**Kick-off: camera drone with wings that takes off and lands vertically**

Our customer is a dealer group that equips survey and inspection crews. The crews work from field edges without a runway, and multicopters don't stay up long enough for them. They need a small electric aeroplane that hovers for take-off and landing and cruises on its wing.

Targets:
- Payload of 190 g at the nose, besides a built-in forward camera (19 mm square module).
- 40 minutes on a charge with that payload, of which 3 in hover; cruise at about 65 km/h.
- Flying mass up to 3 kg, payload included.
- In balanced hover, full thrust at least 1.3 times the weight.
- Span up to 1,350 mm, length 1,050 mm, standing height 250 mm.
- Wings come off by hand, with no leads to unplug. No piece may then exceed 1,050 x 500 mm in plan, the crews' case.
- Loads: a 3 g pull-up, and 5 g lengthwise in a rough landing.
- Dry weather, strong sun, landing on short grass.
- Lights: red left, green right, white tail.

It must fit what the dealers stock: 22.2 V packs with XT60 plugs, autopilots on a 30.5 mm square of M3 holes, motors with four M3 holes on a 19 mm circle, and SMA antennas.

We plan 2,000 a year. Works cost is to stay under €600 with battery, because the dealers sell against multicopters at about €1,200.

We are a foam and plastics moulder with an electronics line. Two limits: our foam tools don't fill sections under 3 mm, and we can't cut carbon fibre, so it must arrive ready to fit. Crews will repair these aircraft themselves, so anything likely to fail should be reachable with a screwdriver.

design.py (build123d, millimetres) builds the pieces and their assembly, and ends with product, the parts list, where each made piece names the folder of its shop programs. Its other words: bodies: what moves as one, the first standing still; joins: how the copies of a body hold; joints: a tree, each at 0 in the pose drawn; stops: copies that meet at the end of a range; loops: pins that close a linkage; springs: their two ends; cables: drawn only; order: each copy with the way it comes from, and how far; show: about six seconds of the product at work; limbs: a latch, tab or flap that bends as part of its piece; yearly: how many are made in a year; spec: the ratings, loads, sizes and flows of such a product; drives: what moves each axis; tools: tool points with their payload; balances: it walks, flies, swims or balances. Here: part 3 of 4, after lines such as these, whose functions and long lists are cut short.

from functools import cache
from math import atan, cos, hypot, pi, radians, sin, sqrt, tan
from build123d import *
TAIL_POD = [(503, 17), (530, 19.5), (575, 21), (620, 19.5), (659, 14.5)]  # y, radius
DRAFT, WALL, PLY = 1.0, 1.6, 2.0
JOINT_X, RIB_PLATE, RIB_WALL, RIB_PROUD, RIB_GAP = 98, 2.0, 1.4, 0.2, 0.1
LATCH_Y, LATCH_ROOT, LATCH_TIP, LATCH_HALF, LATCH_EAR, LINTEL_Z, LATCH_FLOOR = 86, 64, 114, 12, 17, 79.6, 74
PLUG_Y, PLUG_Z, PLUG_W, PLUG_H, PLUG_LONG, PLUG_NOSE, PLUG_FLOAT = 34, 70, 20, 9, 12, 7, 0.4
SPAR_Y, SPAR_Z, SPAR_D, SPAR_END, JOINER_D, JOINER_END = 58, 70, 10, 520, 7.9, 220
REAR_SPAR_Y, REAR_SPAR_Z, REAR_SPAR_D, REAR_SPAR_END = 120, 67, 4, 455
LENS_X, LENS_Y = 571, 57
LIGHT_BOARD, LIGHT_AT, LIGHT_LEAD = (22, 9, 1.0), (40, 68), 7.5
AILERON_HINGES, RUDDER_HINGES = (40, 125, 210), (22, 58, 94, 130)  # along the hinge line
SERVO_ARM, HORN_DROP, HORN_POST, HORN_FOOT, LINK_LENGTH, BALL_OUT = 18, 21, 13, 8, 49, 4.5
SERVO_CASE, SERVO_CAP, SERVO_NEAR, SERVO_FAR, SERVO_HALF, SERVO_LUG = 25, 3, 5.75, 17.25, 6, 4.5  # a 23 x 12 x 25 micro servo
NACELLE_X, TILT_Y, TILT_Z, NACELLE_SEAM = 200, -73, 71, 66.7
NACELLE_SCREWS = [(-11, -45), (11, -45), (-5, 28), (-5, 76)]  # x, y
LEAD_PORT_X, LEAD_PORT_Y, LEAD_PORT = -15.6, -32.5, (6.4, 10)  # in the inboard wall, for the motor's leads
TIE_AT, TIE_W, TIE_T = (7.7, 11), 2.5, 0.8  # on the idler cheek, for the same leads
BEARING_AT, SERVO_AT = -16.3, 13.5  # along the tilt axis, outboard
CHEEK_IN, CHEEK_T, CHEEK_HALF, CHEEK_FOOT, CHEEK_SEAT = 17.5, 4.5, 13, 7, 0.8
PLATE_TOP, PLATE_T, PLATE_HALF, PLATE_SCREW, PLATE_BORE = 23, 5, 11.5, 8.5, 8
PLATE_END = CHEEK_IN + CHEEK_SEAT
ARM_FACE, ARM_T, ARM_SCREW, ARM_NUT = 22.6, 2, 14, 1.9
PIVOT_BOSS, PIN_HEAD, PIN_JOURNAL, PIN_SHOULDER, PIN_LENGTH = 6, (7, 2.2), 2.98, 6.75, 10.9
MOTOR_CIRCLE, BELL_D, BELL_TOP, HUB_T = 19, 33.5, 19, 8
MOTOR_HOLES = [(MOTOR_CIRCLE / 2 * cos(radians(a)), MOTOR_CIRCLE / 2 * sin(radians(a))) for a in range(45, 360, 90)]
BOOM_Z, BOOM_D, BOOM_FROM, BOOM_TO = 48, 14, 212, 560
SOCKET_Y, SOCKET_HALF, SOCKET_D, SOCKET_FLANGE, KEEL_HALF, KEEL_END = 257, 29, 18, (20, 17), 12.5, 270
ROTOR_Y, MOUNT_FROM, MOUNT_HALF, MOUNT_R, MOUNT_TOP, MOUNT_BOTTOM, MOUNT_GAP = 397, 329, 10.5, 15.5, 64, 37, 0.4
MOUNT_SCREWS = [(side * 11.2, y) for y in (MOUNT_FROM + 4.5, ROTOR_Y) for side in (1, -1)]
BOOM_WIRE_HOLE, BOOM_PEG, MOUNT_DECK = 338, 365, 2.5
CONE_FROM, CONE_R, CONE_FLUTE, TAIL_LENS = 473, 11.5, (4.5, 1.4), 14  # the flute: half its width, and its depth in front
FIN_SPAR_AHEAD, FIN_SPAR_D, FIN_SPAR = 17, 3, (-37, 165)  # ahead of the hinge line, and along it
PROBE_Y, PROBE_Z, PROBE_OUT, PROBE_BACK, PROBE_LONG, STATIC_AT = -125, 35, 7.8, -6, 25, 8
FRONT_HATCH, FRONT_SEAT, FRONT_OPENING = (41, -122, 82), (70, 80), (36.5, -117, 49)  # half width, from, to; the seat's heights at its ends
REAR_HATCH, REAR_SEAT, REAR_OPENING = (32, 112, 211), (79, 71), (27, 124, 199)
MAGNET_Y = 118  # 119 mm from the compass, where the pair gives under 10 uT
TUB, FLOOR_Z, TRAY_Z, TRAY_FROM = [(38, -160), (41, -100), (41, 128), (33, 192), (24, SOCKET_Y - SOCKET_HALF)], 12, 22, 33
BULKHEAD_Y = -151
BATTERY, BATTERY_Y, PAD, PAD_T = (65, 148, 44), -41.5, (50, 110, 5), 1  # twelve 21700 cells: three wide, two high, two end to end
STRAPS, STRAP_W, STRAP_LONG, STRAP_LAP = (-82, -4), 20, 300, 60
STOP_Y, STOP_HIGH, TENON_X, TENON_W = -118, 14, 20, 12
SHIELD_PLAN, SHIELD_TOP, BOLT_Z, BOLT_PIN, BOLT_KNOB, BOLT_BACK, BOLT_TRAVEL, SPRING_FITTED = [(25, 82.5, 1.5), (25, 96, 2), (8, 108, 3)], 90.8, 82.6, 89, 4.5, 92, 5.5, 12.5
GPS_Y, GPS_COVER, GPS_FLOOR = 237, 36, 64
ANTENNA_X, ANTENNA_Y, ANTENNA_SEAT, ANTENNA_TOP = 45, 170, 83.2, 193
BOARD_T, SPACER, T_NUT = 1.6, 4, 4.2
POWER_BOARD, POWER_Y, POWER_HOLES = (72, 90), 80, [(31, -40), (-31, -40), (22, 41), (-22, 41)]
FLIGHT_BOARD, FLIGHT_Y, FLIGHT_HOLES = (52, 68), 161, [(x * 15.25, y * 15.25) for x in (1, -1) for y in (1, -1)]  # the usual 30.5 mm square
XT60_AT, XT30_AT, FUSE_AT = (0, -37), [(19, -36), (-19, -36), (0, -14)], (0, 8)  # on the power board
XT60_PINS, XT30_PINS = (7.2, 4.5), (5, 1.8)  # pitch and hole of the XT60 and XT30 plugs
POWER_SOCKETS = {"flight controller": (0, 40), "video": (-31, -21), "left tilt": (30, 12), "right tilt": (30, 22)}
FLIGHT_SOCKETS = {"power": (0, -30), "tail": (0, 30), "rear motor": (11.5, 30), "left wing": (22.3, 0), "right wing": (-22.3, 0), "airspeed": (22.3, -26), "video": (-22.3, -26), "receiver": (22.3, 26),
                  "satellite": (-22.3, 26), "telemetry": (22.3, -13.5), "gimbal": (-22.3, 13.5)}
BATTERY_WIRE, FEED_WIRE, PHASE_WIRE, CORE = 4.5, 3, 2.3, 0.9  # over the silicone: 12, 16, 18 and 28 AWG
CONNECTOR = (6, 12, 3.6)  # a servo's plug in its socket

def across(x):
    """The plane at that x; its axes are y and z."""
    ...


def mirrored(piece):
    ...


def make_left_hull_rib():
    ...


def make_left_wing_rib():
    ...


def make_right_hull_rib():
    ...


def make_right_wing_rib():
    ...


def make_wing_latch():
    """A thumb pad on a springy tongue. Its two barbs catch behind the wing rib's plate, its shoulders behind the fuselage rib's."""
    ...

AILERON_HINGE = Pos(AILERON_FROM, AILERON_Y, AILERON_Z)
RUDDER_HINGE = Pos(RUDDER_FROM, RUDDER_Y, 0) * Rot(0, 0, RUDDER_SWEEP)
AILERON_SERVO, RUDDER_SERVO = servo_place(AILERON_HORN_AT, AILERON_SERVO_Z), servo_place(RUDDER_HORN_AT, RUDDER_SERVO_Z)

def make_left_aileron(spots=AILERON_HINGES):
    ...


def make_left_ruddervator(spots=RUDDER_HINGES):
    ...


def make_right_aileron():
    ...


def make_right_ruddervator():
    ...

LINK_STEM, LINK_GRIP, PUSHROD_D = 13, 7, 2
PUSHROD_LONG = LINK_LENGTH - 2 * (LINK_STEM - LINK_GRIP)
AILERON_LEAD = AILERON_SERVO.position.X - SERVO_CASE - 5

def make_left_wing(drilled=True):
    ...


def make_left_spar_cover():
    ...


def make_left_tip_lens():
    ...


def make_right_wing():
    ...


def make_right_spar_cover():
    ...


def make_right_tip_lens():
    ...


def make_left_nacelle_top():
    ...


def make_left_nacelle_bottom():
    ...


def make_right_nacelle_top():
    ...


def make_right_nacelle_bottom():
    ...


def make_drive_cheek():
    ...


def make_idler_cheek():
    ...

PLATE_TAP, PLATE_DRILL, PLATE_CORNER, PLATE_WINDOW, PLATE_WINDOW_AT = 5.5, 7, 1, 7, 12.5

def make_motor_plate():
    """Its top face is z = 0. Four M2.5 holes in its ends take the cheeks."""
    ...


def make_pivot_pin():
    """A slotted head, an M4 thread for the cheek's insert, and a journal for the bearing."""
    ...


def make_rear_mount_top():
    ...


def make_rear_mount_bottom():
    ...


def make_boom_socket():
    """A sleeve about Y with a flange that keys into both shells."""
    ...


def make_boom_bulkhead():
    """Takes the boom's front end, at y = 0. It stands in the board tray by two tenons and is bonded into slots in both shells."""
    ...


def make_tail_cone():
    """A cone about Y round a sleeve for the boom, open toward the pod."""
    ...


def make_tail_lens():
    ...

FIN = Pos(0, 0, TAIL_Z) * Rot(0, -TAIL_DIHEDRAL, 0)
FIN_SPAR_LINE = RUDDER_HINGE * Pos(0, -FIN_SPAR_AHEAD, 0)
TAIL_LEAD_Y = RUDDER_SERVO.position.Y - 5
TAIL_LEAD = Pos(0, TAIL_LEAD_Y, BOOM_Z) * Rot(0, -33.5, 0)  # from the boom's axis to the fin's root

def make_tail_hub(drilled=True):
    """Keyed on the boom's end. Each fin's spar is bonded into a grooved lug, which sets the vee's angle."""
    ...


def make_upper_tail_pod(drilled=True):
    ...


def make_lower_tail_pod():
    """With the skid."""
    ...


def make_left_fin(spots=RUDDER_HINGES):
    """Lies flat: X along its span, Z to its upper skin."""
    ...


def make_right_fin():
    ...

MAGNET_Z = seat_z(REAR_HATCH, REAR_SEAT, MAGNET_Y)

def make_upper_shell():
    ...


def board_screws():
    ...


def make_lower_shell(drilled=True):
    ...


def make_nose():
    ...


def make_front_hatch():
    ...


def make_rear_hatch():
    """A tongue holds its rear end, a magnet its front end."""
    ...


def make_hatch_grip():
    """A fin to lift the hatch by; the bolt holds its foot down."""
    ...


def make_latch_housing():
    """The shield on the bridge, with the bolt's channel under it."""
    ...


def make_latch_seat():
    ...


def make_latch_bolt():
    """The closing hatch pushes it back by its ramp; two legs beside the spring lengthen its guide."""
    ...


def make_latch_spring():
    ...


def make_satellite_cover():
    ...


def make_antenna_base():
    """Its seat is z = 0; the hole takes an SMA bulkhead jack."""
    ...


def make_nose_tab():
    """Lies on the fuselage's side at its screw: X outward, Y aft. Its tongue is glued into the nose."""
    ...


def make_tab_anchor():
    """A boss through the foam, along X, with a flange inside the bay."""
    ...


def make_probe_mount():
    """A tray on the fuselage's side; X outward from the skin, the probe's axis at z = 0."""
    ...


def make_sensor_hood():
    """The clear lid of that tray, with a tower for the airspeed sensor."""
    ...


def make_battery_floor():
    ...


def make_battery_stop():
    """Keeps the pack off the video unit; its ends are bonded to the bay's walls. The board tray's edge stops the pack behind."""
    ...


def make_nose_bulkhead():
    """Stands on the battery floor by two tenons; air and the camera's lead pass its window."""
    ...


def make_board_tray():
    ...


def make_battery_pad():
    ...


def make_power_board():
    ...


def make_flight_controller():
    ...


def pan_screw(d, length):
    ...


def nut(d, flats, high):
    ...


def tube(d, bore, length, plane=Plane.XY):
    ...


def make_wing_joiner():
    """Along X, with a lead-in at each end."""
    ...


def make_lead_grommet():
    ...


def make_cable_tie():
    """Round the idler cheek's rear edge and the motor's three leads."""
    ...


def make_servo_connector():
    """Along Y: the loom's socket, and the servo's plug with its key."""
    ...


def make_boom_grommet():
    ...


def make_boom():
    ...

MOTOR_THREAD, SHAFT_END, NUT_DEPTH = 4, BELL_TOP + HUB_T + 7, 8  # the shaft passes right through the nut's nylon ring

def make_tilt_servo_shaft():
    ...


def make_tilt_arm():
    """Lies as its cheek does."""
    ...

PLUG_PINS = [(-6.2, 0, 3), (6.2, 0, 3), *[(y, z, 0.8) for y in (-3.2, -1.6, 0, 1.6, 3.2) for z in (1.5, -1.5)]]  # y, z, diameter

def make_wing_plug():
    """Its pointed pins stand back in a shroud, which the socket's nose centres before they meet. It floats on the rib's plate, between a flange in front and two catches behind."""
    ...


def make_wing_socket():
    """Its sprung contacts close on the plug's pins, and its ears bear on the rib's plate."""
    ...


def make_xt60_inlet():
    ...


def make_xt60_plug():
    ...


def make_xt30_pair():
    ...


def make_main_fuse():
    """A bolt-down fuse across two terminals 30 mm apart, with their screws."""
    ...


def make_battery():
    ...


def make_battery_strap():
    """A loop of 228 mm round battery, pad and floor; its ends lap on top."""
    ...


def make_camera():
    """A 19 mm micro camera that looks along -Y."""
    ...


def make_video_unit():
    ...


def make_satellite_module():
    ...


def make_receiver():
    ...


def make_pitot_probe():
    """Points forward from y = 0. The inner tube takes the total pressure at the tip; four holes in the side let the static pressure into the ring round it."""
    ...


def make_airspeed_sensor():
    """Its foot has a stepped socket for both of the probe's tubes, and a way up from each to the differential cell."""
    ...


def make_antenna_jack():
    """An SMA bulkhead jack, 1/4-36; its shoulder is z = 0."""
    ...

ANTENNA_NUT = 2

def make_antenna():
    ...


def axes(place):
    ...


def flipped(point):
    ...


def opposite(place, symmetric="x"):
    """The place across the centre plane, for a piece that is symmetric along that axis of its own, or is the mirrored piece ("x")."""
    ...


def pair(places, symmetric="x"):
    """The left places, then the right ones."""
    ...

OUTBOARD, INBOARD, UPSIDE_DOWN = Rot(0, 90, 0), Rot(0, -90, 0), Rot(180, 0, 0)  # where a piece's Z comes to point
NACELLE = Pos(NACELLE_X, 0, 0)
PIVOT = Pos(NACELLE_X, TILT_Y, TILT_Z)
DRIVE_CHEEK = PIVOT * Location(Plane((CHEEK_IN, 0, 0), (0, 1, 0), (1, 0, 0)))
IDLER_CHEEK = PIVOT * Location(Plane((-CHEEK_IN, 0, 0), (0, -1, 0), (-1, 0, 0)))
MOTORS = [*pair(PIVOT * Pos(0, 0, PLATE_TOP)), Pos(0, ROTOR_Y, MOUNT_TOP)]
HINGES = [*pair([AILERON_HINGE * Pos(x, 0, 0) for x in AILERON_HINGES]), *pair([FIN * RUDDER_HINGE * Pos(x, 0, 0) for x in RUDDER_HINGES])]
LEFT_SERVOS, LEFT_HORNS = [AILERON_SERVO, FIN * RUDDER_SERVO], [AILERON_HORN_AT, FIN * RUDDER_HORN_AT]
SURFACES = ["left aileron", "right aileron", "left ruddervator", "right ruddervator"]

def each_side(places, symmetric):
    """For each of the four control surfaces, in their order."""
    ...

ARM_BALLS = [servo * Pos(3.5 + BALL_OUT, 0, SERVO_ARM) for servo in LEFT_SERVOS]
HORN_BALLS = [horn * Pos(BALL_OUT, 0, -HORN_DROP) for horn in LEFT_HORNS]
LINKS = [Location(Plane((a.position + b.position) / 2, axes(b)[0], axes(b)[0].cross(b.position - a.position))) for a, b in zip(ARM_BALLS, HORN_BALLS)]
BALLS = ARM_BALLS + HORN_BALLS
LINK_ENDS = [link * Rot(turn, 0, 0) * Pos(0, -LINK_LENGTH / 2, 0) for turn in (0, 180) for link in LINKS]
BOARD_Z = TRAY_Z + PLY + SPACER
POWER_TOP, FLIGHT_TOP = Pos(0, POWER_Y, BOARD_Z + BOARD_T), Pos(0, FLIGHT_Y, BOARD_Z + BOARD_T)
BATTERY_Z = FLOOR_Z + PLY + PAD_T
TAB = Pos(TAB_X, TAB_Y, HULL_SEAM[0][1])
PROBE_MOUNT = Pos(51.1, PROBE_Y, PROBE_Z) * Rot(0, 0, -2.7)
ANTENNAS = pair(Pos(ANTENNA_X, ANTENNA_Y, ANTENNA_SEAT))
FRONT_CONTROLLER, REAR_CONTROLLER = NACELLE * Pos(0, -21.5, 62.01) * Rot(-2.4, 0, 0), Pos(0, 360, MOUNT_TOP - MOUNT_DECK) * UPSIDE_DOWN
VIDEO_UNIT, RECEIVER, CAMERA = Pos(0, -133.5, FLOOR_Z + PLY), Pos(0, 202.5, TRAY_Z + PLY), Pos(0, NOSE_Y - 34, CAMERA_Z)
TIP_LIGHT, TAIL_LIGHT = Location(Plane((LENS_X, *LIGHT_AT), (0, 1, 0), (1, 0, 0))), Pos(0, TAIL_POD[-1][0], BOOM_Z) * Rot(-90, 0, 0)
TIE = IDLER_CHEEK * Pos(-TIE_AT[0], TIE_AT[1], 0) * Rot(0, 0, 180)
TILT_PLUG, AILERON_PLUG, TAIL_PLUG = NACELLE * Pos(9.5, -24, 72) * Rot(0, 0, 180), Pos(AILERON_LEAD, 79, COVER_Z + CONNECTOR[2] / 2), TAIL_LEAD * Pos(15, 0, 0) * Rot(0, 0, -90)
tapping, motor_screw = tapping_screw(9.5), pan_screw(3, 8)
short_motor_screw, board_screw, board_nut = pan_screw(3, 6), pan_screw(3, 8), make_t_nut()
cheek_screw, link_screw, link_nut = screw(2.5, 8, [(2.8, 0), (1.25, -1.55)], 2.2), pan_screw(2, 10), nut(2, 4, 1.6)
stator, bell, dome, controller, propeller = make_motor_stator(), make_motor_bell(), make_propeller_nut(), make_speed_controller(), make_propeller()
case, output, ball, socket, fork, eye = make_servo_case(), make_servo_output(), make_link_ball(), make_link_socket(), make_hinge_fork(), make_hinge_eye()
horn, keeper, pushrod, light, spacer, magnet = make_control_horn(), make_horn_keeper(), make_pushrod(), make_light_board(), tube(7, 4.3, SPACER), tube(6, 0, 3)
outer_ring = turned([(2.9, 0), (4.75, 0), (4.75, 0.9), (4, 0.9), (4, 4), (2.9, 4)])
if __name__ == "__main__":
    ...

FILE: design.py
    assembly = Compound(children=[
        Location() * make_lower_shell(),  # Lower shell-1
        Location() * make_upper_shell(),  # Upper shell-1
        Location() * make_nose(),  # Nose-1
        Location() * make_front_hatch(),  # Front hatch-1
        Location() * make_rear_hatch(),  # Rear hatch-1
        Location() * make_hatch_grip(),  # Hatch grip-1
        Location() * make_latch_housing(),  # Latch housing-1
        Location() * make_latch_seat(),  # Latch seat-1
        Location() * make_latch_bolt(),  # Latch bolt-1
        Pos(0, BOLT_BACK, BOLT_Z + 3) * Rot(-90, 0, 0) * make_latch_spring(),  # Latch spring-1
        *[Pos(0, MAGNET_Y, MAGNET_Z + z) * magnet for z in (-3, 0)],  # Magnet
        Location() * make_satellite_cover(),  # Satellite cover-1
        Pos(0, GPS_Y, GPS_FLOOR) * make_satellite_module(),  # Satellite module-1
        *[place * make_antenna_base() for place in ANTENNAS],  # Antenna base
        *[place * Pos(0, 0, -WALL) * make_antenna_jack() for place in ANTENNAS],  # Antenna jack
        *[place * nut(6.35, 8, ANTENNA_NUT) for place in ANTENNAS],  # Antenna nut
        *[place * Pos(0, 0, ANTENNA_NUT) * make_antenna() for place in ANTENNAS],  # Antenna
        *[place * make_nose_tab() for place in pair(TAB, "z")],  # Nose tab
        *[place * make_tab_anchor() for place in pair(TAB, "z")],  # Tab anchor
        *[place * tapping for place in pair(TAB * Pos(1.5, 0, 0) * OUTBOARD)],  # Tab screw
        CAMERA * make_camera(),  # Camera-1
        PROBE_MOUNT * make_probe_mount(),  # Probe mount-1
        PROBE_MOUNT * Pos(0, 0, 3) * make_sensor_hood(),  # Sensor hood-1
        PROBE_MOUNT * Pos(PROBE_OUT, PROBE_BACK, 0) * make_pitot_probe(),  # Pitot probe-1
        PROBE_MOUNT * Pos(PROBE_OUT, 0, -2.4) * make_airspeed_sensor(),  # Airspeed sensor-1
        Pos(0, 0, FLOOR_Z) * make_battery_floor(),  # Battery floor-1
        Pos(0, BULKHEAD_Y + PLY, FLOOR_Z) * Rot(90, 0, 0) * make_nose_bulkhead(),  # Nose bulkhead-1
        Pos(0, STOP_Y + PLY, FLOOR_Z) * Rot(90, 0, 0) * make_battery_stop(),  # Battery stop-1
        Pos(0, BATTERY_Y, FLOOR_Z + PLY) * make_battery_pad(),  # Battery pad-1
        Pos(0, BATTERY_Y, BATTERY_Z) * make_battery(),  # Battery-1
        *[Pos(0, y, FLOOR_Z) * make_battery_strap() for y in STRAPS],  # Battery strap
        VIDEO_UNIT * make_video_unit(),  # Video unit-1
        RECEIVER * make_receiver(),  # Receiver-1
        Pos(0, 0, TRAY_Z) * make_board_tray(),  # Board tray-1
        Pos(0, POWER_Y, BOARD_Z) * make_power_board(),  # Power board-1
        Pos(0, FLIGHT_Y, BOARD_Z) * make_flight_controller(),  # Flight controller-1
        *[Pos(x, y, TRAY_Z + PLY) * spacer for x, y in board_screws()[:4]],  # Board spacer
        *[Pos(x, y, TRAY_Z + PLY) * spacer for x, y in board_screws()[4:]],  # Soft mount
        *[Pos(x, y, BOARD_Z + BOARD_T) * board_screw for x, y in board_screws()],  # Board screw
        *[Pos(x, y, TRAY_Z) * board_nut for x, y in board_screws()],  # Board nut
        POWER_TOP * Pos(*XT60_AT) * make_xt60_inlet(),  # Battery inlet-1
        POWER_TOP * Pos(*XT60_AT) * make_xt60_plug(),  # Battery plug-1
        *[POWER_TOP * Pos(*at) * make_xt30_pair() for at in XT30_AT],  # Motor outlet
        POWER_TOP * Pos(*FUSE_AT) * make_main_fuse(),  # Main fuse-1
        Pos(-JOINT_X, SPAR_Y, SPAR_Z) * tube(SPAR_D, 8, 2 * JOINT_X, across(0)),  # Joiner sleeve-1
        Pos(0, SPAR_Y, SPAR_Z) * make_wing_joiner(),  # Wing joiner-1
        Location() * make_left_hull_rib(),  # Left hull rib-1
        Location() * make_right_hull_rib(),  # Right hull rib-1
        *[place * make_wing_latch() for place in pair(Pos(0, LATCH_Y, 0), "y")],  # Wing latch
        *[place * make_wing_socket() for place in pair(Pos(JOINT_X - RIB_GAP, PLUG_Y, PLUG_Z) * Rot(0, 0, 180), "y")],  # Wing socket
        *[place * make_wing_plug() for place in pair(Pos(JOINT_X + RIB_GAP, PLUG_Y, PLUG_Z), "y")],  # Wing plug
        Location() * make_left_wing(),  # Left wing-1
        Location() * make_right_wing(),  # Right wing-1
        Location() * make_left_wing_rib(),  # Left wing rib-1
        Location() * make_right_wing_rib(),  # Right wing rib-1
        Location() * make_left_spar_cover(),  # Left spar cover-1
        Location() * make_right_spar_cover(),  # Right spar cover-1
        *[place * tube(SPAR_D, 8, SPAR_END - JOINT_X - RIB_GAP) for place in pair(Pos(JOINT_X + RIB_GAP, SPAR_Y, SPAR_Z) * OUTBOARD)],  # Main spar
        *[place * tube(REAR_SPAR_D, 2.5, REAR_SPAR_END - JOINT_X - RIB_PLATE) for place in pair(Pos(JOINT_X + RIB_PLATE, REAR_SPAR_Y, REAR_SPAR_Z) * OUTBOARD)],  # Rear spar
        Location() * make_left_tip_lens(),  # Left tip lens-1
        Location() * make_right_tip_lens(),  # Right tip lens-1
        *[place * light for place in (*pair(TIP_LIGHT, "y"), TAIL_LIGHT)],  # Light board
        Location() * make_left_aileron(),  # Left aileron-1
        Location() * make_right_aileron(),  # Right aileron-1
        NACELLE * make_left_nacelle_top(),  # Left nacelle top-1
        NACELLE * make_left_nacelle_bottom(),  # Left nacelle bottom-1
        opposite(NACELLE) * make_right_nacelle_top(),  # Right nacelle top-1
        opposite(NACELLE) * make_right_nacelle_bottom(),  # Right nacelle bottom-1
        *[place * tapping for place in pair([NACELLE * Pos(x, y, NACELLE_SEAM - 2) * UPSIDE_DOWN for x, y in NACELLE_SCREWS])],  # Nacelle screw
        *[place * make_lead_grommet() for place in pair(NACELLE * Pos(LEAD_PORT_X, 0, 0))],  # Lead grommet
        *[place * make_cable_tie() for place in pair(TIE, "y")],  # Cable tie
        *[place * case for place in pair(PIVOT * Pos(SERVO_AT, 0, 0), "z")],  # Tilt servo
        *[place * make_tilt_servo_shaft() for place in pair(PIVOT * Pos(SERVO_AT, 0, 0), "z")],  # Tilt servo shaft
        *[place * outer_ring for place in pair(PIVOT * Pos(BEARING_AT, 0, 0) * OUTBOARD)],  # Bearing outer ring
        *[place * tube(5.7, 3, 3.96) for place in pair(PIVOT * Pos(BEARING_AT + 0.02, 0, 0) * OUTBOARD)],  # Bearing inner ring
        *[place * make_drive_cheek() for place in pair(DRIVE_CHEEK)],  # Drive cheek
        *[place * make_tilt_arm() for place in pair(DRIVE_CHEEK)],  # Tilt arm
        *[place * pan_screw(2.5, 8) for place in pair(DRIVE_CHEEK * Pos(0, 0, ARM_FACE - CHEEK_IN))],  # Spline screw
        *[place * pan_screw(2, 5) for place in pair(DRIVE_CHEEK * Pos(0, ARM_SCREW, ARM_FACE - CHEEK_IN))],  # Arm screw
        *[place * link_nut for place in pair(DRIVE_CHEEK * Pos(0, ARM_SCREW, ARM_NUT) * UPSIDE_DOWN)],  # Arm nut
        *[place * make_idler_cheek() for place in pair(IDLER_CHEEK)],  # Idler cheek
        *[place * tube(5, 4, -PIVOT_BOSS) for place in pair(IDLER_CHEEK * Pos(0, 0, PIVOT_BOSS))],  # Pivot insert
        *[place * make_pivot_pin() for place in pair(IDLER_CHEEK * Pos(0, 0, PIVOT_BOSS))],  # Pivot pin
        *[place * make_motor_plate() for place in MOTORS[:2]],  # Motor plate
        *[place * cheek_screw for place in pair([side * Pos(x, PLATE_TOP - PLATE_T / 2, CHEEK_T) for side in (DRIVE_CHEEK, IDLER_CHEEK) for x in (PLATE_SCREW, -PLATE_SCREW)])],  # Cheek screw
        *[place * Pos(x, y, -PLATE_T) * UPSIDE_DOWN * motor_screw for place in MOTORS[:2] for x, y in MOTOR_HOLES],  # Front motor screw
        *[MOTORS[2] * Pos(x, y, -MOUNT_DECK) * UPSIDE_DOWN * short_motor_screw for x, y in MOTOR_HOLES],  # Rear motor screw
        *[place * stator for place in MOTORS],  # Motor stator
        *[place * bell for place in MOTORS],  # Motor bell
        *[place * Pos(0, 0, BELL_TOP) * Rot(0, 0, turn) * propeller for place, turn in ((MOTORS[1], 0), (MOTORS[2], 90))],  # Propeller
        MOTORS[0] * Pos(0, 0, BELL_TOP) * mirrored(propeller),  # Reverse propeller-1
        *[place * Pos(0, 0, BELL_TOP + HUB_T) * dome for place in MOTORS],  # Propeller nut
        *[place * controller for place in (*pair(FRONT_CONTROLLER), REAR_CONTROLLER)],  # Speed controller
        Pos(0, SOCKET_Y, BOOM_Z) * make_boom_socket(),  # Boom socket-1
        Pos(0, BOOM_FROM, BOOM_Z) * make_boom_bulkhead(),  # Boom bulkhead-1
        Pos(0, 0, BOOM_Z) * make_boom(),  # Boom-1
        Pos(0, 0, BOOM_Z) * make_boom_grommet(),  # Boom grommet-1
        Location() * make_rear_mount_top(),  # Rear mount top-1
        Location() * make_rear_mount_bottom(),  # Rear mount bottom-1
        *[Pos(x, y, BOOM_Z - MOUNT_GAP / 2 - 2) * UPSIDE_DOWN * tapping for x, y in MOUNT_SCREWS],  # Clamp screw
        Pos(0, CONE_FROM, BOOM_Z) * make_tail_cone(),  # Tail cone-1
        Location() * make_tail_hub(),  # Tail hub-1
        Location() * make_upper_tail_pod(),  # Upper tail pod-1
        Location() * make_lower_tail_pod(),  # Lower tail pod-1
        Pos(0, TAIL_POD[-1][0], BOOM_Z) * make_tail_lens(),  # Tail lens-1

        FIN * make_left_fin(),  # Left fin-1
        opposite(FIN) * make_right_fin(),  # Right fin-1
        FIN * make_left_ruddervator(),  # Left ruddervator-1
        opposite(FIN) * make_right_ruddervator(),  # Right ruddervator-1
        *[place * tube(FIN_SPAR_D, 0, FIN_SPAR[1] - FIN_SPAR[0]) for place in pair(FIN * FIN_SPAR_LINE * Pos(FIN_SPAR[0], 0, 0) * OUTBOARD)],  # Fin spar
        *[place * fork for place in HINGES],  # Hinge fork
        *[place * eye for place in HINGES],  # Hinge eye
        *[place * case for place in each_side(LEFT_SERVOS, "z")],  # Surface servo
        *[place * output for place in each_side(LEFT_SERVOS, "y")],  # Surface servo arm
        *[place * make_servo_connector() for place in each_side([AILERON_PLUG, TAIL_PLUG, TILT_PLUG], "x")],  # Servo connector
        *[place * horn for place in each_side(LEFT_HORNS, "x")],  # Control horn
        *[place * Pos(0, HORN_POST, 3) * keeper for place in each_side(LEFT_HORNS, "x")],  # Horn keeper
        *[place * pushrod for place in each_side(LINKS, "x")],  # Pushrod
        *[place * socket for place in each_side(LINK_ENDS, "x")],  # Link socket
        *[place * ball for place in each_side(BALLS, "z")],  # Link ball
        *[place * link_screw for place in each_side([at * Pos(1.9, 0, 0) * OUTBOARD for at in BALLS], "x")],  # Link screw
        *[place * link_nut for place in each_side([at * Pos(-1 - BALL_OUT, 0, 0) * INBOARD for at in BALLS], "x")],  # Link nut
    ])


# ---------------------------------------------------------------- the product
GREY, BLACK, PALE = "#b4b2b5 plastic", "#232325 plastic", "#dcdcdc plastic"
FOAM = ["Lower shell", "Upper shell", "Nose", "Front hatch", "Rear hatch", "Upper tail pod", "Lower tail pod", *[f"{side} {piece}" for side in ("Left", "Right") for piece in ("wing", "spar cover", "aileron", "fin", "ruddervator")]]
NYLON = ["Wing latch", "Drive cheek", "Idler cheek", "Rear mount top", "Rear mount bottom", "Boom socket", "Boom bulkhead", "Tail cone", "Tail hub", *[f"{side} {piece}" for side in ("Left", "Right") for piece in ("hull rib", "wing rib", "nacelle top", "nacelle bottom")]]
TRIM = ["Hatch grip", "Latch housing", "Latch seat", "Satellite cover", "Antenna base", "Nose tab", "Tab anchor", "Probe mount"]
MADE = [(FOAM, "foam", GREY), (NYLON, "PA6-GF30", BLACK), (TRIM, "ASA", BLACK), (["Latch bolt"], "acetal (POM)", BLACK), (["Control horn", "Horn keeper"], "PA6", PALE),
        (["Left tip lens"], "PC", "#ff8a8a plastic"), (["Right tip lens"], "PC", "#8cf08c plastic"), (["Tail lens", "Sensor hood"], "PC", "clear"),  # the tip lenses are tinted and let light through
        (["Battery floor", "Battery stop", "Nose bulkhead", "Board tray"], "plywood", "plywood"), (["Battery pad"], "rubber", "black rubber"), (["Motor plate"], "aluminium 6061-T6", "#1e1e20 anodised"),
        (["Pivot pin"], "stainless steel 303", "stainless steel"), (["Pushrod"], "stainless steel 304", "stainless steel"), (["Latch spring"], "stainless steel 304", "stainless steel"),
        (["Power board", "Flight controller", "Light board"], "FR4", "green plastic")]


def bought(name, grams, finish=BLACK, material="plastic", *threads):
    return {"bought": name, "grams": grams, "finish": finish, "material": material, **({"threads": list(threads)} if threads else {})}


def thread(male, d, pitch, start, end):
    return {"male": male, "d": d, "pitch": pitch, "from": list(start), "to": list(end)}


def carbon(d, bore, length, more=""):
    return bought(f"carbon fibre {f'tube {d} x {bore}' if bore else f'rod {d}'}, {length} long{more}", round(pi / 4 * (d * d - bore * bore) * length * 0.00155, 1), "#1b1b1d plastic", "carbon fibre")


def cross_screw(head, d, pitch, length, grams, sunk=0.0):
    return bought(f"cross-head {head} screw M{d} x {length}", grams, "blackened steel", "steel", thread(True, d, pitch, (0, 0, -length), (0, 0, -sunk)))


def copies(name, *numbers):
    return [f"{name}-{n}" for n in numbers]


def nth(name, k, count, skip=0):
    """The k-th set of so many copies."""
    return copies(name, *range(skip + k * count + 1, skip + (k + 1) * count + 1))


MOTOR, TILT_SERVO, SURFACE_SERVO = "brushless outrunner motor 2807, 900 rpm/V, 22.2 V 35 A", "digital metal-gear servo 23 x 12 x 25, 6 V, 0.55 N m", "digital metal-gear micro servo 23 x 12 x 25, 6 V, 0.3 N m"
BEARING, HINGE, BALL_LINK = "flanged ball bearing F693ZZ 3 x 8 x 4", "nylon hinge point 2.5 x 20", "ball link M2, 4.8 ball"
BOUGHT = {
    "Motor stator": bought(MOTOR, 30, "#1e1e20 paint", "steel", *[thread(False, 3, 0.5, (x, y, 0), (x, y, MOTOR_THREAD + 0.5)) for x, y in MOTOR_HOLES]),
    "Motor bell": bought(MOTOR, 21, "#1e1e20 paint", "steel", thread(True, 5, 0.8, (0, 0, SHAFT_END), (0, 0, BELL_TOP + 4))),
    "Propeller": bought("two-blade propeller 8 x 5, anticlockwise", 7.5, "#4a4a4c plastic", "PA6-GF30"),
    "Reverse propeller": bought("two-blade propeller 8 x 5, clockwise", 7.5, "#4a4a4c plastic", "PA6-GF30"),
    "Propeller nut": bought("aluminium domed lock nut M5 with nylon insert", 0.9, "#d8323c paint", "aluminium", thread(False, 5, 0.8, (0, 0, 0), (0, 0, NUT_DEPTH))),
    "Speed controller": bought("brushless speed controller 6S 45 A", 8, "#1e1e20 paint", "aluminium"),
    "Tilt servo": bought(TILT_SERVO, 18.5), "Tilt servo shaft": bought(TILT_SERVO, 1.5, "steel", "steel", thread(False, 2.5, 0.45, (4.4, 0, 0), (-1, 0, 0))),
    "Tilt arm": bought("aluminium servo arm, 5 mm spline", 1.3, "aluminium", "aluminium"),
    "Surface servo": bought(SURFACE_SERVO, 12), "Surface servo arm": bought(SURFACE_SERVO, 1.5, PALE),
    "Bearing outer ring": bought(BEARING, 0.6, "steel", "steel"), "Bearing inner ring": bought(BEARING, 0.3, "steel", "steel"),
    "Hinge fork": bought(HINGE, 0.1, PALE, "PA6"), "Hinge eye": bought(HINGE, 0.1, PALE, "PA6"),
    "Link socket": bought(BALL_LINK, 0.2, BLACK, "PA6", thread(False, 2, 0.4, (0, LINK_STEM, 0), (0, LINK_STEM - LINK_GRIP - 0.5, 0))), "Link ball": bought(BALL_LINK, 0.4, "brass", "brass"),
    "Main spar": carbon(SPAR_D, 8, SPAR_END - JOINT_X), "Rear spar": carbon(REAR_SPAR_D, 2.5, REAR_SPAR_END - JOINT_X - 2), "Joiner sleeve": carbon(SPAR_D, 8, 2 * JOINT_X),
    "Wing joiner": carbon(JOINER_D, 6, 2 * JOINER_END, ", ends chamfered"), "Fin spar": carbon(FIN_SPAR_D, 0, FIN_SPAR[1] - FIN_SPAR[0]), "Boom": carbon(BOOM_D, BOOM_D - 2, BOOM_TO - BOOM_FROM, ", supplied drilled and notched"),  # the shop cuts no carbon
    "Boom grommet": bought("rubber edge strip for 1 mm walls", 0.2, "black rubber", "rubber"), "Lead grommet": bought("rubber notch grommet for 1.6 mm walls", 0.2, "black rubber", "rubber"),
    "Cable tie": bought("cable tie 2.5 x 100", 0.1, BLACK, "PA6"),
    "Servo connector": bought("keyed wire-to-wire plug and socket, 3 poles of 2 A", 0.4, PALE),  # plug and socket are drawn as one
    "Wing plug": bought("shrouded snap-in panel plug, 2 poles of 30 A and 10 of 3 A", 5), "Wing socket": bought("panel socket, 2 poles of 30 A and 10 of 3 A", 5),
    "Battery": bought("lithium-ion battery pack 6S2P 22.2 V 8000 mAh 90 A, 148 x 65 x 44, with protection and thermistor", 860, "#202022 plastic"),
    "Battery strap": bought(f"hook-and-loop strap {STRAP_W} x {STRAP_LONG}", 5, "black fabric", "fabric"),
    "Battery inlet": bought("XT60 board connector 60 A, 100 A for 10 s", 4, "#f0c020 plastic"), "Battery plug": bought("XT60 cable plug 60 A, 100 A for 10 s", 4, "#f0c020 plastic"),
    "Motor outlet": bought("XT30 board connector with its plug, 30 A", 2.5, "#f0c020 plastic"),  # socket and plug are drawn as one
    "Main fuse": bought("bolt-down fuse 80 A 32 V on two board terminals with cross-head screws", 12),  # fuse, terminals and screws are drawn as one
    "Camera": bought("4K micro camera 19 x 19, 5 V 1 W", 9), "Video unit": bought("digital video transmitter 12 V 6 W, finned", 32, "aluminium", "aluminium"),
    "Receiver": bought("radio control receiver 2.4 GHz, 5 V 0.5 W", 3), "Satellite module": bought("satellite receiver with compass 25 x 25, 5 V 0.2 W", 12, "#c8b48c plastic"),
    "Airspeed sensor": bought("digital differential airspeed sensor, 5 V", 3, PALE), "Pitot probe": bought("coaxial pitot-static tube 4 x 28", 1, "#1e1e20 paint", "aluminium"),
    "Antenna": bought("rod antenna 5.8 GHz, SMA", 9, BLACK, "plastic", thread(False, 6.35, 0.706, (0, 0, 0), (0, 0, 6.5))),
    "Antenna jack": bought("SMA bulkhead jack, right-angled", 4, "brass", "brass", thread(True, 6.35, 0.706, (0, 0, 9.5), (0, 0, 0))),
    "Antenna nut": bought("SMA panel nut 1/4-36", 0.5, "brass", "brass", thread(False, 6.35, 0.706, (0, 0, 0), (0, 0, ANTENNA_NUT))),
    "Board nut": bought("pronged T-nut M3 x 4.5", 0.6, "zinc steel", "steel", thread(False, 3, 0.5, (0, 0, 4.5), (0, 0, -0.8))),
    "Board spacer": bought("nylon spacer 7 x 4.3 x 4", 0.1, PALE, "PA6"), "Soft mount": bought("silicone damping spacer 7 x 4.3 x 4", 0.1, "#3c64c8 rubber", "silicone"),
    **{name: {"bought": size, "finish": "blackened steel"} for name, size in {
        "Tab screw": "TAPPING 2.2x9.5", "Nacelle screw": "TAPPING 2.2x9.5", "Clamp screw": "TAPPING 2.2x9.5", "Arm nut": "ISO4032 M2", "Link nut": "ISO4032 M2"}.items()},
    "Arm screw": cross_screw("pan", 2, 0.4, 5, 0.2), "Link screw": cross_screw("pan", 2, 0.4, 10, 0.3),
    "Spline screw": cross_screw("pan", 2.5, 0.45, 8, 0.5), "Cheek screw": cross_screw("countersunk", 2.5, 0.45, 8, 0.4, 1.6), "Board screw": cross_screw("pan", 3, 0.5, 8, 0.7),
    "Front motor screw": cross_screw("self-locking pan", 3, 0.5, 8, 0.7), "Rear motor screw": cross_screw("self-locking pan", 3, 0.5, 6, 0.6),
    "Pivot insert": {"bought": "INSERT M4x6"}, "Magnet": {"bought": "MAGNET 6x3"}}
pieces = {name: {"folder": name.lower().replace(" ", "_"), "material": material, "finish": finish} for names, material, finish in MADE for name in names} | BOUGHT
pieces["Motor plate"]["threads"] = [thread(False, 2.5, 0.45, (x * PLATE_END, y, -PLATE_T / 2), (x * (PLATE_END - PLATE_TAP), y, -PLATE_T / 2)) for x in (1, -1) for y in (PLATE_SCREW, -PLATE_SCREW)]
pieces["Pushrod"]["threads"] = [thread(True, PUSHROD_D, 0.4, (0, side * PUSHROD_LONG / 2, 0), (0, side * (PUSHROD_LONG / 2 - LINK_GRIP - 1), 0)) for side in (1, -1)]

SIDES = [("left", "Left", 1), ("right", "Right", -1)]
UP, DOWN, AFT, FORWARD = [0, 0, 1], [0, 0, -1], [0, 1, 0], [0, -1, 0]
bodies, joins, joints, loops, drives = {"airframe": []}, [], [], [], []


def join(how, first, *others):
    joins.extend([first if first[-1].isdigit() else first + "-1", other if other[-1].isdigit() else other + "-1", how] for other in others)


def put(names, way=None, travel=40, **more):
    names = [name if name[-1].isdigit() or name[0] == "@" else name + "-1" for name in ([names] if isinstance(names, str) else names)]
    return {"put": names, **({"from": list(way), "travel": travel} if way is not None else {}), **more}


def group(name, *steps):
    return {"group": name, "steps": list(steps)}


def hinge_joint(name, on, at, axis, limits=None):
    joints.append({"name": name, "type": "hinge", "on": on, "moves": name, "at": list(at), "axis": list(axis), **({"range": limits} if limits else {})})


def rotor(k, name, on):
    bodies[name] = [f"Motor bell-{k + 1}", ["Reverse propeller-1", "Propeller-1", "Propeller-2"][k], f"Propeller nut-{k + 1}"]
    hinge_joint(name, on, MOTORS[k].position, DOWN if k == 0 else UP)
    drives.append({"joint": name, "by": [f"Motor stator-{k + 1}", f"Motor bell-{k + 1}"], "rated": 0.2, "peak": 0.3, "speed": 105000})  # 19 A, 28 A, and 17,500 rpm at top speed


def control(k, host):
    """Joints, joins and steps of a control surface with its servo and linkage."""
    name, n, side = SURFACES[k], k + 1, SIDES[k % 2][2]
    surface, turn = name.capitalize() + "-1", (lambda v: list(v if side > 0 else flipped(v)))
    line, servo = [AILERON_HINGE, FIN * RUDDER_HINGE][k // 2], LEFT_SERVOS[k // 2]
    (along, behind, up), out = axes(line), axes(servo)[0]
    count, skip = (len(AILERON_HINGES), 0) if k < 2 else (len(RUDDER_HINGES), 2 * len(AILERON_HINGES))
    forks, eyes = nth("Hinge fork", k % 2, count, skip), nth("Hinge eye", k % 2, count, skip)
    ends = lambda piece: copies(piece, n, n + 4)
    bodies[name] = [surface, f"Control horn-{n}", f"Horn keeper-{n}", *eyes, *[ends(piece)[1] for piece in ("Link ball", "Link screw", "Link nut")]]
    bodies[name + " servo"] = [f"Surface servo arm-{n}", *[ends(piece)[0] for piece in ("Link ball", "Link screw", "Link nut")]]
    bodies[name + " link"] = [f"Pushrod-{n}", *ends("Link socket")]
    spin = lambda v: [side * c for c in turn(v)]
    hinge_joint(name, "airframe", turn(line.position), spin(along), [-28, 22] if k < 2 else [-20, 28])
    hinge_joint(name + " servo", "airframe", turn(servo.position), spin(out))
    hinge_joint(name + " link", name + " servo", turn(ARM_BALLS[k // 2].position), spin(out))
    loops.append({"between": [name + " link", name], "at": turn(HORN_BALLS[k // 2].position), "axis": spin(out)})
    if k >= 2:  # the tail's hinge is swept, so its link leaves the arm's plane
        joints[-1]["type"] = loops[-1]["type"] = "ball"
    drives.append({"joint": name, "by": [f"Surface servo-{n}", f"Surface servo arm-{n}"], "rated": 0.12, "peak": 0.33, "speed": 430})
    join("glue", surface, f"Control horn-{n}", f"Horn keeper-{n}", *eyes)
    join("glue", host, f"Surface servo-{n}", *forks)
    join("glue", f"Pushrod-{n}", *ends("Link socket"))  # the sockets are turned to trim the surface, then locked with a drop
    return [group(name, put(surface), put(f"Control horn-{n}", turn(-up), 20), put(f"Horn keeper-{n}", turn(up), 15), *[put([a, b], turn(-behind), 20) for a, b in zip(forks, eyes)]),
            put([f"Surface servo-{n}", f"Surface servo arm-{n}"], turn(-up), 30), put("@" + name, turn(behind), 80),
            group(name + " link", put(f"Pushrod-{n}"), *[put([a, b], turn(axes(LINKS[k // 2])[1] * way), 15) for a, b, way in zip(ends("Link socket"), ends("Link ball"), (-1, 1))]),
            put(f"@{name} link", path=[turn(out * 4), turn(-up * 30)]), put(ends("Link screw"), turn(out), 14), put(ends("Link nut"), turn(-out), 6)]


def wing(k):
    """Joints, joins and steps of a wing with its nacelle."""
    (name, Name, side), n = SIDES[k], k + 1
    out, inward, cradle = [side, 0, 0], [-side, 0, 0], name + " tilt"
    cheek_screws = nth("Cheek screw", k, 4)
    bodies[cradle] = [f"{piece}-{n}" for piece in ("Motor plate", "Drive cheek", "Idler cheek", "Tilt arm", "Tilt servo shaft", "Spline screw", "Arm screw", "Arm nut", "Pivot insert", "Pivot pin", "Bearing inner ring", "Motor stator", "Cable tie")] + cheek_screws + nth("Front motor screw", k, 4)
    hinge_joint(cradle, "airframe", (side * NACELLE_X, TILT_Y, TILT_Z), (1, 0, 0), [-10, 90])
    drives.append({"joint": cradle, "by": [f"Tilt servo-{n}", f"Tilt servo shaft-{n}"], "rated": 0.2, "peak": 0.55, "speed": 90})
    rotor(k, name + " rotor", cradle)
    join("glue", f"{Name} wing", f"Main spar-{n}", f"Rear spar-{n}", f"{Name} spar cover", f"{Name} wing rib", f"{Name} tip lens", f"Light board-{n}", f"{Name} nacelle top")
    join("glue", f"{Name} wing rib", f"Main spar-{n}")
    join("snap", f"{Name} wing rib", f"Wing plug-{n}")  # it floats, so that it follows its socket
    join("tie", f"Idler cheek-{n}", f"Cable tie-{n}")
    join("glue", f"{Name} nacelle bottom", f"Speed controller-{n}")  # on foam tape
    join("press", f"Pivot insert-{n}", f"Idler cheek-{n}")  # knurled and set hot
    # The loom, from the wing's plug to the servos' sockets and the light, is led through the loose rib's window and laid into the open channels before spars and cover close them.
    return [group(name + " wing", put(f"{Name} wing"), put(f"Servo connector-{n}", DOWN), put(f"Light board-{n}", out),
                  put([f"Main spar-{n}", f"Rear spar-{n}"], DOWN), put(f"{Name} spar cover", DOWN), put(f"{Name} wing rib", inward), put(f"Wing plug-{n}", inward), put(f"{Name} tip lens", out),
                  *control(k, f"{Name} wing"),
                  group(name + " nacelle", put(f"{Name} nacelle bottom"), put(f"Speed controller-{n}", UP), put([f"Tilt servo-{n}", f"Tilt servo shaft-{n}"], UP), put([f"Bearing outer ring-{n}", f"Bearing inner ring-{n}"], UP)),
                  put(f"@{name} nacelle", DOWN), put(f"Servo connector-{n + 4}", UP),
                  group(name + " nacelle top", put(f"{Name} nacelle top"), put(f"Lead grommet-{n}", DOWN, 20)), put(f"@{name} nacelle top", UP), put(nth("Nacelle screw", k, 4), DOWN, 25),
                  group(name + " motor", put(f"Motor plate-{n}"), put([f"Motor stator-{n}", f"Motor bell-{n}"], UP), put(nth("Front motor screw", k, 4), DOWN, 12)),
                  group(name + " drive cheek", put(f"Drive cheek-{n}"), put(f"Tilt arm-{n}", out, 15), put(f"Arm nut-{n}", inward, 8), put(f"Arm screw-{n}", out, 10)),
                  group(name + " idler cheek", put(f"Idler cheek-{n}"), put(f"Pivot insert-{n}", inward, 10)),
                  put(f"@{name} drive cheek", out, 20), put(f"Spline screw-{n}", out, 12), put(f"@{name} motor", inward, 45), put(cheek_screws[:2], out, 12),
                  put(f"@{name} idler cheek", inward, 20), put(cheek_screws[2:], inward, 12), put(f"Pivot pin-{n}", inward, 14), put(f"Cable tie-{n}", in_place="tied")),
            put(f"@{name} wing", out, JOINER_END - 80)]


def root(k):
    (name, Name, side), n = SIDES[k], k + 1
    join("glue", f"{Name} hull rib", "Upper shell", "Lower shell", "Joiner sleeve", f"Wing socket-{n}", f"Wing latch-{n}")
    return [group(name + " rib", put(f"{Name} hull rib"), put(f"Wing socket-{n}", [-side, 0, 0], 60), put(f"Wing latch-{n}", path=[[0, 0, -3], [-side * 70, 0, 0]])), put(f"@{name} rib", [side, 0, 0], JOINER_END - 50)]


def fin(k):
    (name, Name, side), n = SIDES[k], k + 1
    along = axes(FIN * FIN_SPAR_LINE)[0]
    join("overmould", f"{Name} fin", f"Fin spar-{n}")
    join("glue", "Upper tail pod", f"{Name} fin")
    join("glue", "Tail hub", f"Fin spar-{n}")
    return [put(f"Servo connector-{n + 2}", axes(TAIL_LEAD)[0] if side > 0 else flipped(axes(TAIL_LEAD)[0]), 20), group(name + " fin", put(f"Fin spar-{n}"), put(f"{Name} fin", in_place="poured"),  # its beads are steamed round the spar
                  *control(k + 2, f"{Name} fin")), put(f"@{name} fin", along if side > 0 else flipped(along), 50)]


order = [
    put("Lower shell"),
    group("floor", put("Battery floor"), put(["Nose bulkhead", "Battery stop"], UP), put("Battery pad", UP), put(copies("Battery strap", 1, 2), in_place="threaded")), put("@floor", UP, 80),
    group("tray", put("Board tray"), put(nth("Board nut", 0, 8), DOWN, 8), put("Boom bulkhead", UP)), put("@tray", UP, 70),
    group("joiner", put("Joiner sleeve"), put("Wing joiner", [1, 0, 0], JOINER_END + 120)), put("@joiner", UP), put(["Boom socket", *copies("Tab anchor", 1, 2)], UP),
    *[group(f"antenna base {n}", put(f"Antenna base-{n}"), put(f"Antenna jack-{n}", DOWN), put(f"Antenna nut-{n}", UP, 15)) for n in (1, 2)],
    group("top", put("Upper shell"), put("@antenna base 1", UP), put("@antenna base 2", UP), put(["Satellite module", "Magnet-1"], UP), put("Satellite cover", UP), put("Latch seat", UP)), put("@top", UP, 60),
    *root(0), *root(1),
    # All electronics go in, and come out again, through the two hatches.
    put("Video unit", path=[[0, 0, STOP_HIGH + 2], [0, 45, 0], [0, 0, 80]]), put("Receiver", path=[[0, 0, 8], [0, -35, 0], [0, 0, 70]]),
    put([*copies("Board spacer", 1, 2, 3, 4), *copies("Soft mount", 1, 2, 3, 4)], UP, 75),
    group("power board", put("Power board"), put(["Battery inlet", "Main fuse", *copies("Motor outlet", 1, 2, 3)], UP)), put("@power board", path=[[0, 0, 3], [0, -90, 0], [0, 0, 75]]),
    put("Flight controller", UP, 70), put(nth("Board screw", 0, 8), UP, 70),
    put("Boom", AFT, 100), put("Boom grommet", UP, 10),
    group("rear motor", put("Rear mount top"), put(["Motor stator-3", "Motor bell-3"], UP), put(nth("Rear motor screw", 0, 4), DOWN, 25), put("Speed controller-3", DOWN, 25)),
    put("@rear motor", UP), put("Rear mount bottom", DOWN), put(nth("Clamp screw", 0, 4), DOWN, 25), put("Tail cone", AFT, 100),
    group("tail", put("Lower tail pod"), put("Tail hub", UP), put("Upper tail pod", UP), put("Light board-3", AFT), put("Tail lens", AFT), *fin(0), *fin(1)), put("@tail", AFT, 80),
    group("nose", put("Nose"), put(["Camera", *copies("Nose tab", 1, 2)], AFT, 50)), put("@nose", FORWARD, 50), put("Tab screw-1", [1, 0, 0], 14), put("Tab screw-2", [-1, 0, 0], 14),
    group("sensor", put("Airspeed sensor"), put("Pitot probe", FORWARD, 10)), group("probe", put("Probe mount"), put("@sensor", UP), put("Sensor hood", UP)), put("@probe", [1, 0, 0], 20),
    *wing(0), *wing(1),
    put(copies("Antenna", 1, 2), UP, 15), put("Battery", UP, 90), put("Battery plug", UP, 60),
    group("rear hatch", put("Rear hatch"), put("Magnet-2", DOWN, 15)),
    put("@rear hatch", path=[[0, -10, 2], [0, 0, 40]], turn={"at": [0, REAR_HATCH[2], REAR_SEAT[1] + 3], "axis": [1, 0, 0], "angle": -9}),
    group("front hatch", put("Front hatch"), put("Hatch grip", DOWN, 30)),
    put("@front hatch", path=[[0, 12, 2], [0, 0, 40]], turn={"at": [0, FRONT_HATCH[1], FRONT_SEAT[0] + 3], "axis": [1, 0, 0], "angle": 6}),
    put("Latch bolt", path=[[0, BOLT_TRAVEL, 0], [0, 0, 20]]), put("Latch spring", UP, 15), put("Latch housing", UP, 20),
    put(["Reverse propeller", *copies("Propeller", 1, 2)], UP, 25), put(copies("Propeller nut", 1, 2, 3), UP, 12)]

rotor(2, "rear rotor", "airframe")
bodies["hatch bolt"] = ["Latch bolt-1"]
joints.append({"name": "hatch bolt", "type": "slide", "on": "airframe", "moves": "hatch bolt", "at": [0, BOLT_PIN, BOLT_Z], "axis": AFT, "range": [0, BOLT_TRAVEL]})
join("glue", "Lower shell", "Upper shell", "Battery floor", "Board tray", "Joiner sleeve", "Boom socket", "Boom bulkhead", "Tab anchor-1", "Tab anchor-2", "Probe mount")
join("glue", "Joiner sleeve", "Wing joiner")
join("glue", "Board tray", "Boom bulkhead")
join("glue", "Upper shell", "Antenna base-1", "Antenna base-2", "Satellite module", "Satellite cover", "Latch housing", "Magnet-1", "Boom socket", "Boom bulkhead")
join("glue", "Battery floor", "Nose bulkhead", "Battery stop", "Battery pad")
join("glue", "Battery floor", "Video unit")  # on hook-and-loop tape
join("glue", "Board tray", "Receiver")  # on hook-and-loop tape
join("press", "Board tray", *nth("Board nut", 0, 8))  # held by their prongs
join("glue", "Latch housing", "Latch seat")
join("glue", "Front hatch", "Hatch grip")
join("glue", "Rear hatch", "Magnet-2")
join("glue", "Nose", "Camera", "Nose tab-1", "Nose tab-2")
join("glue", "Probe mount", "Sensor hood", "Pitot probe", "Airspeed sensor")
join("glue", "Pitot probe", "Airspeed sensor")
join("glue", "Boom", "Boom bulkhead", "Boom socket", "Boom grommet", "Tail cone", "Tail hub", "Upper tail pod", "Lower tail pod")
join("glue", "Tail hub", "Upper tail pod", "Lower tail pod")
join("glue", "Upper tail pod", "Lower tail pod", "Tail lens", "Light board-3")
join("glue", "Rear mount top", "Speed controller-3")  # on foam tape
join("clamp", "Boom", "Rear mount top", "Rear mount bottom")
join("solder", "Power board", "Battery inlet", "Main fuse", *copies("Motor outlet", 1, 2, 3))
join("press", "Battery inlet", "Battery plug")  # held by its sprung contacts and pulled by hand
for held in ("Battery", "Battery floor"):
    join("tie", held, "Battery strap-1", "Battery strap-2")  # closed by hook and loop
join("magnet", "Magnet-1", "Magnet-2")

RED_WIRE, BLACK_WIRE, OUT = "#c0281e rubber", "black rubber", [1, 0, 0]
SERVO_LEAD, PULSE_LEAD = (BLACK_WIRE, RED_WIRE, "#e6e6e6 rubber"), (BLACK_WIRE, "#e6e6e6 rubber")
SOCKET_TOP, XT30_TOP, XT60_TOP = 4.2, 16, 25
TWIST, TWISTS, TWIST_FROM, TWIST_Z = 24, 5, 196, -2.6  # the rear motor's feed under the compass: pitch, turns, start, and height in the boom


def cable(d, finish, *points, side=1):
    """Each point is x, y, z, then its direction and its body where these matter; side -1 mirrors the cable."""
    through = []
    for k, (x, y, z, *more) in enumerate(points):
        chord = Vector(points[min(k + 1, len(points) - 1)][:3]) - Vector(points[max(k - 1, 0)][:3])
        u, v, w = Vector(more[0] if more else chord).normalized()
        through.append([more[1] if len(more) > 1 else "airframe", [side * x, y, z], [side * u, v, w]])
    return {"d": d, "finish": finish, "through": through}


def lead(colours, *points, side=1):
    """Thin cores that lie side by side along one way."""
    way, sideways, shifted = cable(CORE, None, *points)["through"], Vector(OUT), []
    for _, at, direction in way:
        if (flat := Vector(direction).cross(Vector(UP))).length > 0.3:
            sideways = flat.normalized() * (1 if flat.dot(sideways) >= 0 else -1)
        shifted.append((Vector(at), sideways * CORE, direction))
    return [cable(CORE, colour, *[(*(at + step * (k - (len(colours) - 1) / 2)), direction) for at, step, direction in shifted], side=side) for k, colour in enumerate(colours)]


def plugged(board_top, at, high=SOCKET_TOP, dx=0.0, dy=0.0, way=UP):
    return (*(board_top * Pos(at[0] + dx, at[1] + dy, high)).position, way)


def plug_end(place, end):
    """Where the loom enters a servo's connector (-1) or the servo's lead leaves it (1)."""
    return (*(place * Pos(0, end * CONNECTOR[1] / 2, 0)).position, axes(place)[1])


def phase_wire(k, cradle):
    """From the motor's foot down the idler cheek's rear edge, then in a free loop to the nacelle's side. The loop's 73 mm hang in hover and arch in cruise,
    where its ends are 54 mm apart."""
    step, side_x, foot = (k - 1) * PHASE_WIRE, -CHEEK_IN - 2.7, PLATE_TOP + 2.2
    moving = [(step, 9, foot, AFT), (-9.5, 18.5 + step, foot - 0.5, [-1, 0, -0.15]), (side_x, 17 + step, 17.5, [-0.2, -0.3, -1]), (side_x, 15 + step, TIE_AT[1], [0, -0.3, -1]),
              (side_x - 6, 9.6 + 0.7 * step, -10 + 0.7 * step, [-1, 0.75, -1])]
    port_z, pad = NACELLE_SEAM + LEAD_PORT[1] / 2 + step, FRONT_CONTROLLER * Pos(k * 4.6 - 4.6, -12.2, 3.6 + PHASE_WIRE / 2)
    return (PHASE_WIRE, BLACK_WIRE, *[(*(PIVOT * Pos(x, y, z)).position, way, cradle) for x, y, z, way in moving],
            (NACELLE_X + LEAD_PORT_X - 14, LEAD_PORT_Y - 2, port_z - 3, [1, 1, 0.4]), (NACELLE_X + LEAD_PORT_X, LEAD_PORT_Y, port_z, OUT), (*pad.position, [1, 0, -0.5]))


def wing_cables(k):
    """As they lie on the left: from the boards to the root's socket, and from its plug to nacelle, aileron and tip. Outlets and light boards are not mirrored, so their poles are taken by side."""
    name, _, side = SIDES[k]
    inner, outer, x = JOINT_X - RIB_GAP - PLUG_LONG, JOINT_X + RIB_GAP + PLUG_LONG, NACELLE_X
    feeds = [(RED_WIRE, 1, 47.8, 3.1), (BLACK_WIRE, -1, 44.7, 0)]  # colour, pole, y in the duct, offset in the nacelle
    runs = []
    for colour, pole, y, dx in feeds:
        outlet_x, *outlet = plugged(POWER_TOP, XT30_AT[k], XT30_TOP, pole * XT30_PINS[0] / 2)
        pin = PLUG_Y + pole * PLUG_PINS[1][0]
        runs += [(FEED_WIRE, colour, (side * outlet_x, *outlet), (side * outlet_x + 3, 42 + 1.7 * pole, 61, [0.5, 0.1 * pole - 0.3, 1]), (46, pin, PLUG_Z, OUT), (inner, pin, PLUG_Z, OUT)),
                 (FEED_WIRE, colour, (outer, pin, PLUG_Z, OUT), (162, y, 66.5, OUT), (x - 7, y, 66.5, OUT), (x + 5 + dx, 32.5, 66.5, FORWARD), (x + 5 + dx, 10, 66.5, FORWARD), (x + 1.5 + dx, -7.5, 63.8, FORWARD))]
    runs.append((2.6, BLACK_WIRE, plugged(FLIGHT_TOP, FLIGHT_SOCKETS["left wing"]), (25, 140, 50, FORWARD), (28, 66, 53), (32, 44, 59), (50, PLUG_Y, PLUG_Z + 1.5, OUT), (inner, PLUG_Y, PLUG_Z + 1.5, OUT)))
    from_board = [(33, 82, 46, FORWARD), (35, 48, 55)] if side > 0 else [(-12, 97, 51, OUT), (26, 76, 48, [0.4, -1, 0]), (35, 48, 55)]
    socket_x, *socket = plugged(POWER_TOP, POWER_SOCKETS[name + " tilt"])
    runs.append((1.8, RED_WIRE, (side * socket_x, *socket), *from_board, (54, PLUG_Y + 2.4, PLUG_Z - 1.5, OUT), (inner, PLUG_Y + 2.4, PLUG_Z - 1.5, OUT)))
    signal = lambda pin, y: [(outer, PLUG_Y + pin, PLUG_Z + 1.5, OUT), (162, y, 69.3, OUT)]
    into_nacelle = lambda y, dx: [(x - 3 + dx, y, 69.3, OUT), (x + 5 + dx, y - 8, 69.3, FORWARD), (x + 5 + dx, 4, 69.3, FORWARD)]
    servo = AILERON_SERVO.position
    leads = [(SERVO_LEAD, *signal(-3, 44.6), *into_nacelle(44.6, 0), plug_end(TILT_PLUG, -1)),
             (SERVO_LEAD, plug_end(TILT_PLUG, 1), (x + 3, -41, 73), (x - 6, -48, 72), (x - 9.5, TILT_Y + SERVO_FAR, TILT_Z, FORWARD)),
             (PULSE_LEAD, *signal(0, 47.2), *into_nacelle(47.2, 2.6), (x + 4, -8.5, 65.8, [0, -1, -0.5])),
             (SERVO_LEAD, *signal(3, 49.8), (AILERON_LEAD - 32, 49.8, 69.3, OUT), (AILERON_LEAD - 8, 46, 69.3, OUT), (AILERON_LEAD - 1, 50, 73.5, [0.3, 0.7, 0.7]), (AILERON_LEAD, SPAR_Y + 1, 76.2, AFT), plug_end(AILERON_PLUG, -1)),
             (SERVO_LEAD, plug_end(AILERON_PLUG, 1), (AILERON_LEAD - 1.5, servo.Y - 2, 69.5, [0, 1, 0.3]), (servo.X - SERVO_CASE, servo.Y + 3, 70, OUT))]
    for colour, pin, y, dz in ((RED_WIRE, 1.6, 50.4, 1.8), (BLACK_WIRE, 3.2, 51.6, -1.8)):
        runs.append((CORE, colour, (outer, PLUG_Y + pin, PLUG_Z - 1.5, OUT), (162, y, 66.4, OUT), (LENS_X - 40, y, 66.4, OUT), (LENS_X, LIGHT_AT[0] + LIGHT_LEAD, LIGHT_AT[1] + side * dz, OUT)))
    runs += [phase_wire(phase, name + " tilt") for phase in range(3)]
    runs.append((1.8, BLACK_WIRE, (ANTENNA_X - 3, ANTENNA_Y, 67.3, [-1, 0, 0]), (26, ANTENNA_Y, 67.3, [-1, 0, 0]), (16, ANTENNA_Y - 14, 62, FORWARD), (38.3, 70, 52, FORWARD), (38.3, -100, 52, FORWARD),
                 (33, -128, 34), (22, -142, 19, [-1, 0, 0])))
    return [*[cable(*run, side=side) for run in runs], *[core for run in leads for core in lead(*run, side=side)]]


def twisted(pole):
    """One wire of the rear motor's feed, low in the boom: twisted, the pair gives the compass 3 uT at its peak current."""
    r, turns = pole * FEED_WIRE / 2, [k * pi / 2 for k in range(4 * TWISTS + 1)]
    return [(r * cos(a), TWIST_FROM + TWIST * a / (2 * pi), BOOM_Z + TWIST_Z + r * sin(a), [-r * sin(a), TWIST / (2 * pi), r * cos(a)]) for a in turns]


def tail_cables():
    """Through the boom, to the rear motor, the tail's servos and its light."""
    controller_y, controller_z, r = REAR_CONTROLLER.position.Y, REAR_CONTROLLER.position.Z, FEED_WIRE / 2
    boom = lambda x, z, end: [(x, BOOM_FROM - 6, BOOM_Z + z, AFT), (x, end, BOOM_Z + z, AFT)]
    signal = lambda dx: plugged(FLIGHT_TOP, FLIGHT_SOCKETS["tail"], dx=dx)
    runs = [cable(FEED_WIRE, colour, plugged(POWER_TOP, XT30_AT[2], XT30_TOP, pole * XT30_PINS[0] / 2), (2.5 * pole, 81, 58, AFT), *twisted(pole), (pole * r, BOOM_WIRE_HOLE - 12, BOOM_Z + TWIST_Z, AFT),
                  (pole * r, BOOM_WIRE_HOLE - 1, BOOM_Z + 4.5, [0, 0.6, 0.8]), (pole * r, controller_y - 14, controller_z - 2, [0, 1, 0.2]))
            for colour, pole in ((RED_WIRE, 1), (BLACK_WIRE, -1))]
    runs += lead(PULSE_LEAD, plugged(FLIGHT_TOP, FLIGHT_SOCKETS["rear motor"]), *boom(0, 4, BOOM_WIRE_HOLE - 10), (0, BOOM_WIRE_HOLE - 3, BOOM_Z + 7, [0, 0.6, 0.8]), (0, controller_y - 14, controller_z - 0.6, AFT))
    runs += [cable(PHASE_WIRE, BLACK_WIRE, (dx, controller_y + 8, controller_z, [0, 1, 0.9]), (dx, ROTOR_Y - 17, MOUNT_TOP + 2.3, AFT), (dx, ROTOR_Y - 9, MOUNT_TOP + 2.3, AFT)) for dx in (-PHASE_WIRE, 0, PHASE_WIRE)]
    servo_foot = (*(FIN * Pos(RUDDER_SERVO.position.X - SERVO_CASE, TAIL_LEAD_Y, 0)).position, axes(FIN)[0])
    for colour, side in ((RED_WIRE, 1), (BLACK_WIRE, -1)):
        runs += lead(SERVO_LEAD, signal(3.1), *boom(4.3, 1.2, BOOM_WIRE_HOLE + 10), (2.5, BOOM_TO - 2, BOOM_Z - 2, AFT), plug_end(TAIL_PLUG, -1), side=side)
        runs += lead(SERVO_LEAD, plug_end(TAIL_PLUG, 1), servo_foot, side=side)
        runs.append(cable(CORE, colour, signal(0.6 * side), *boom(3.9 * side, 2.6, BOOM_WIRE_HOLE + 10), (0.6 * side, BOOM_TO, BOOM_Z + 1.5, AFT), (0.6 * side, 638, BOOM_Z + 1.5, AFT),
                          (LIGHT_LEAD, TAIL_POD[-1][0], BOOM_Z - 1.8 * side, AFT)))
    return runs
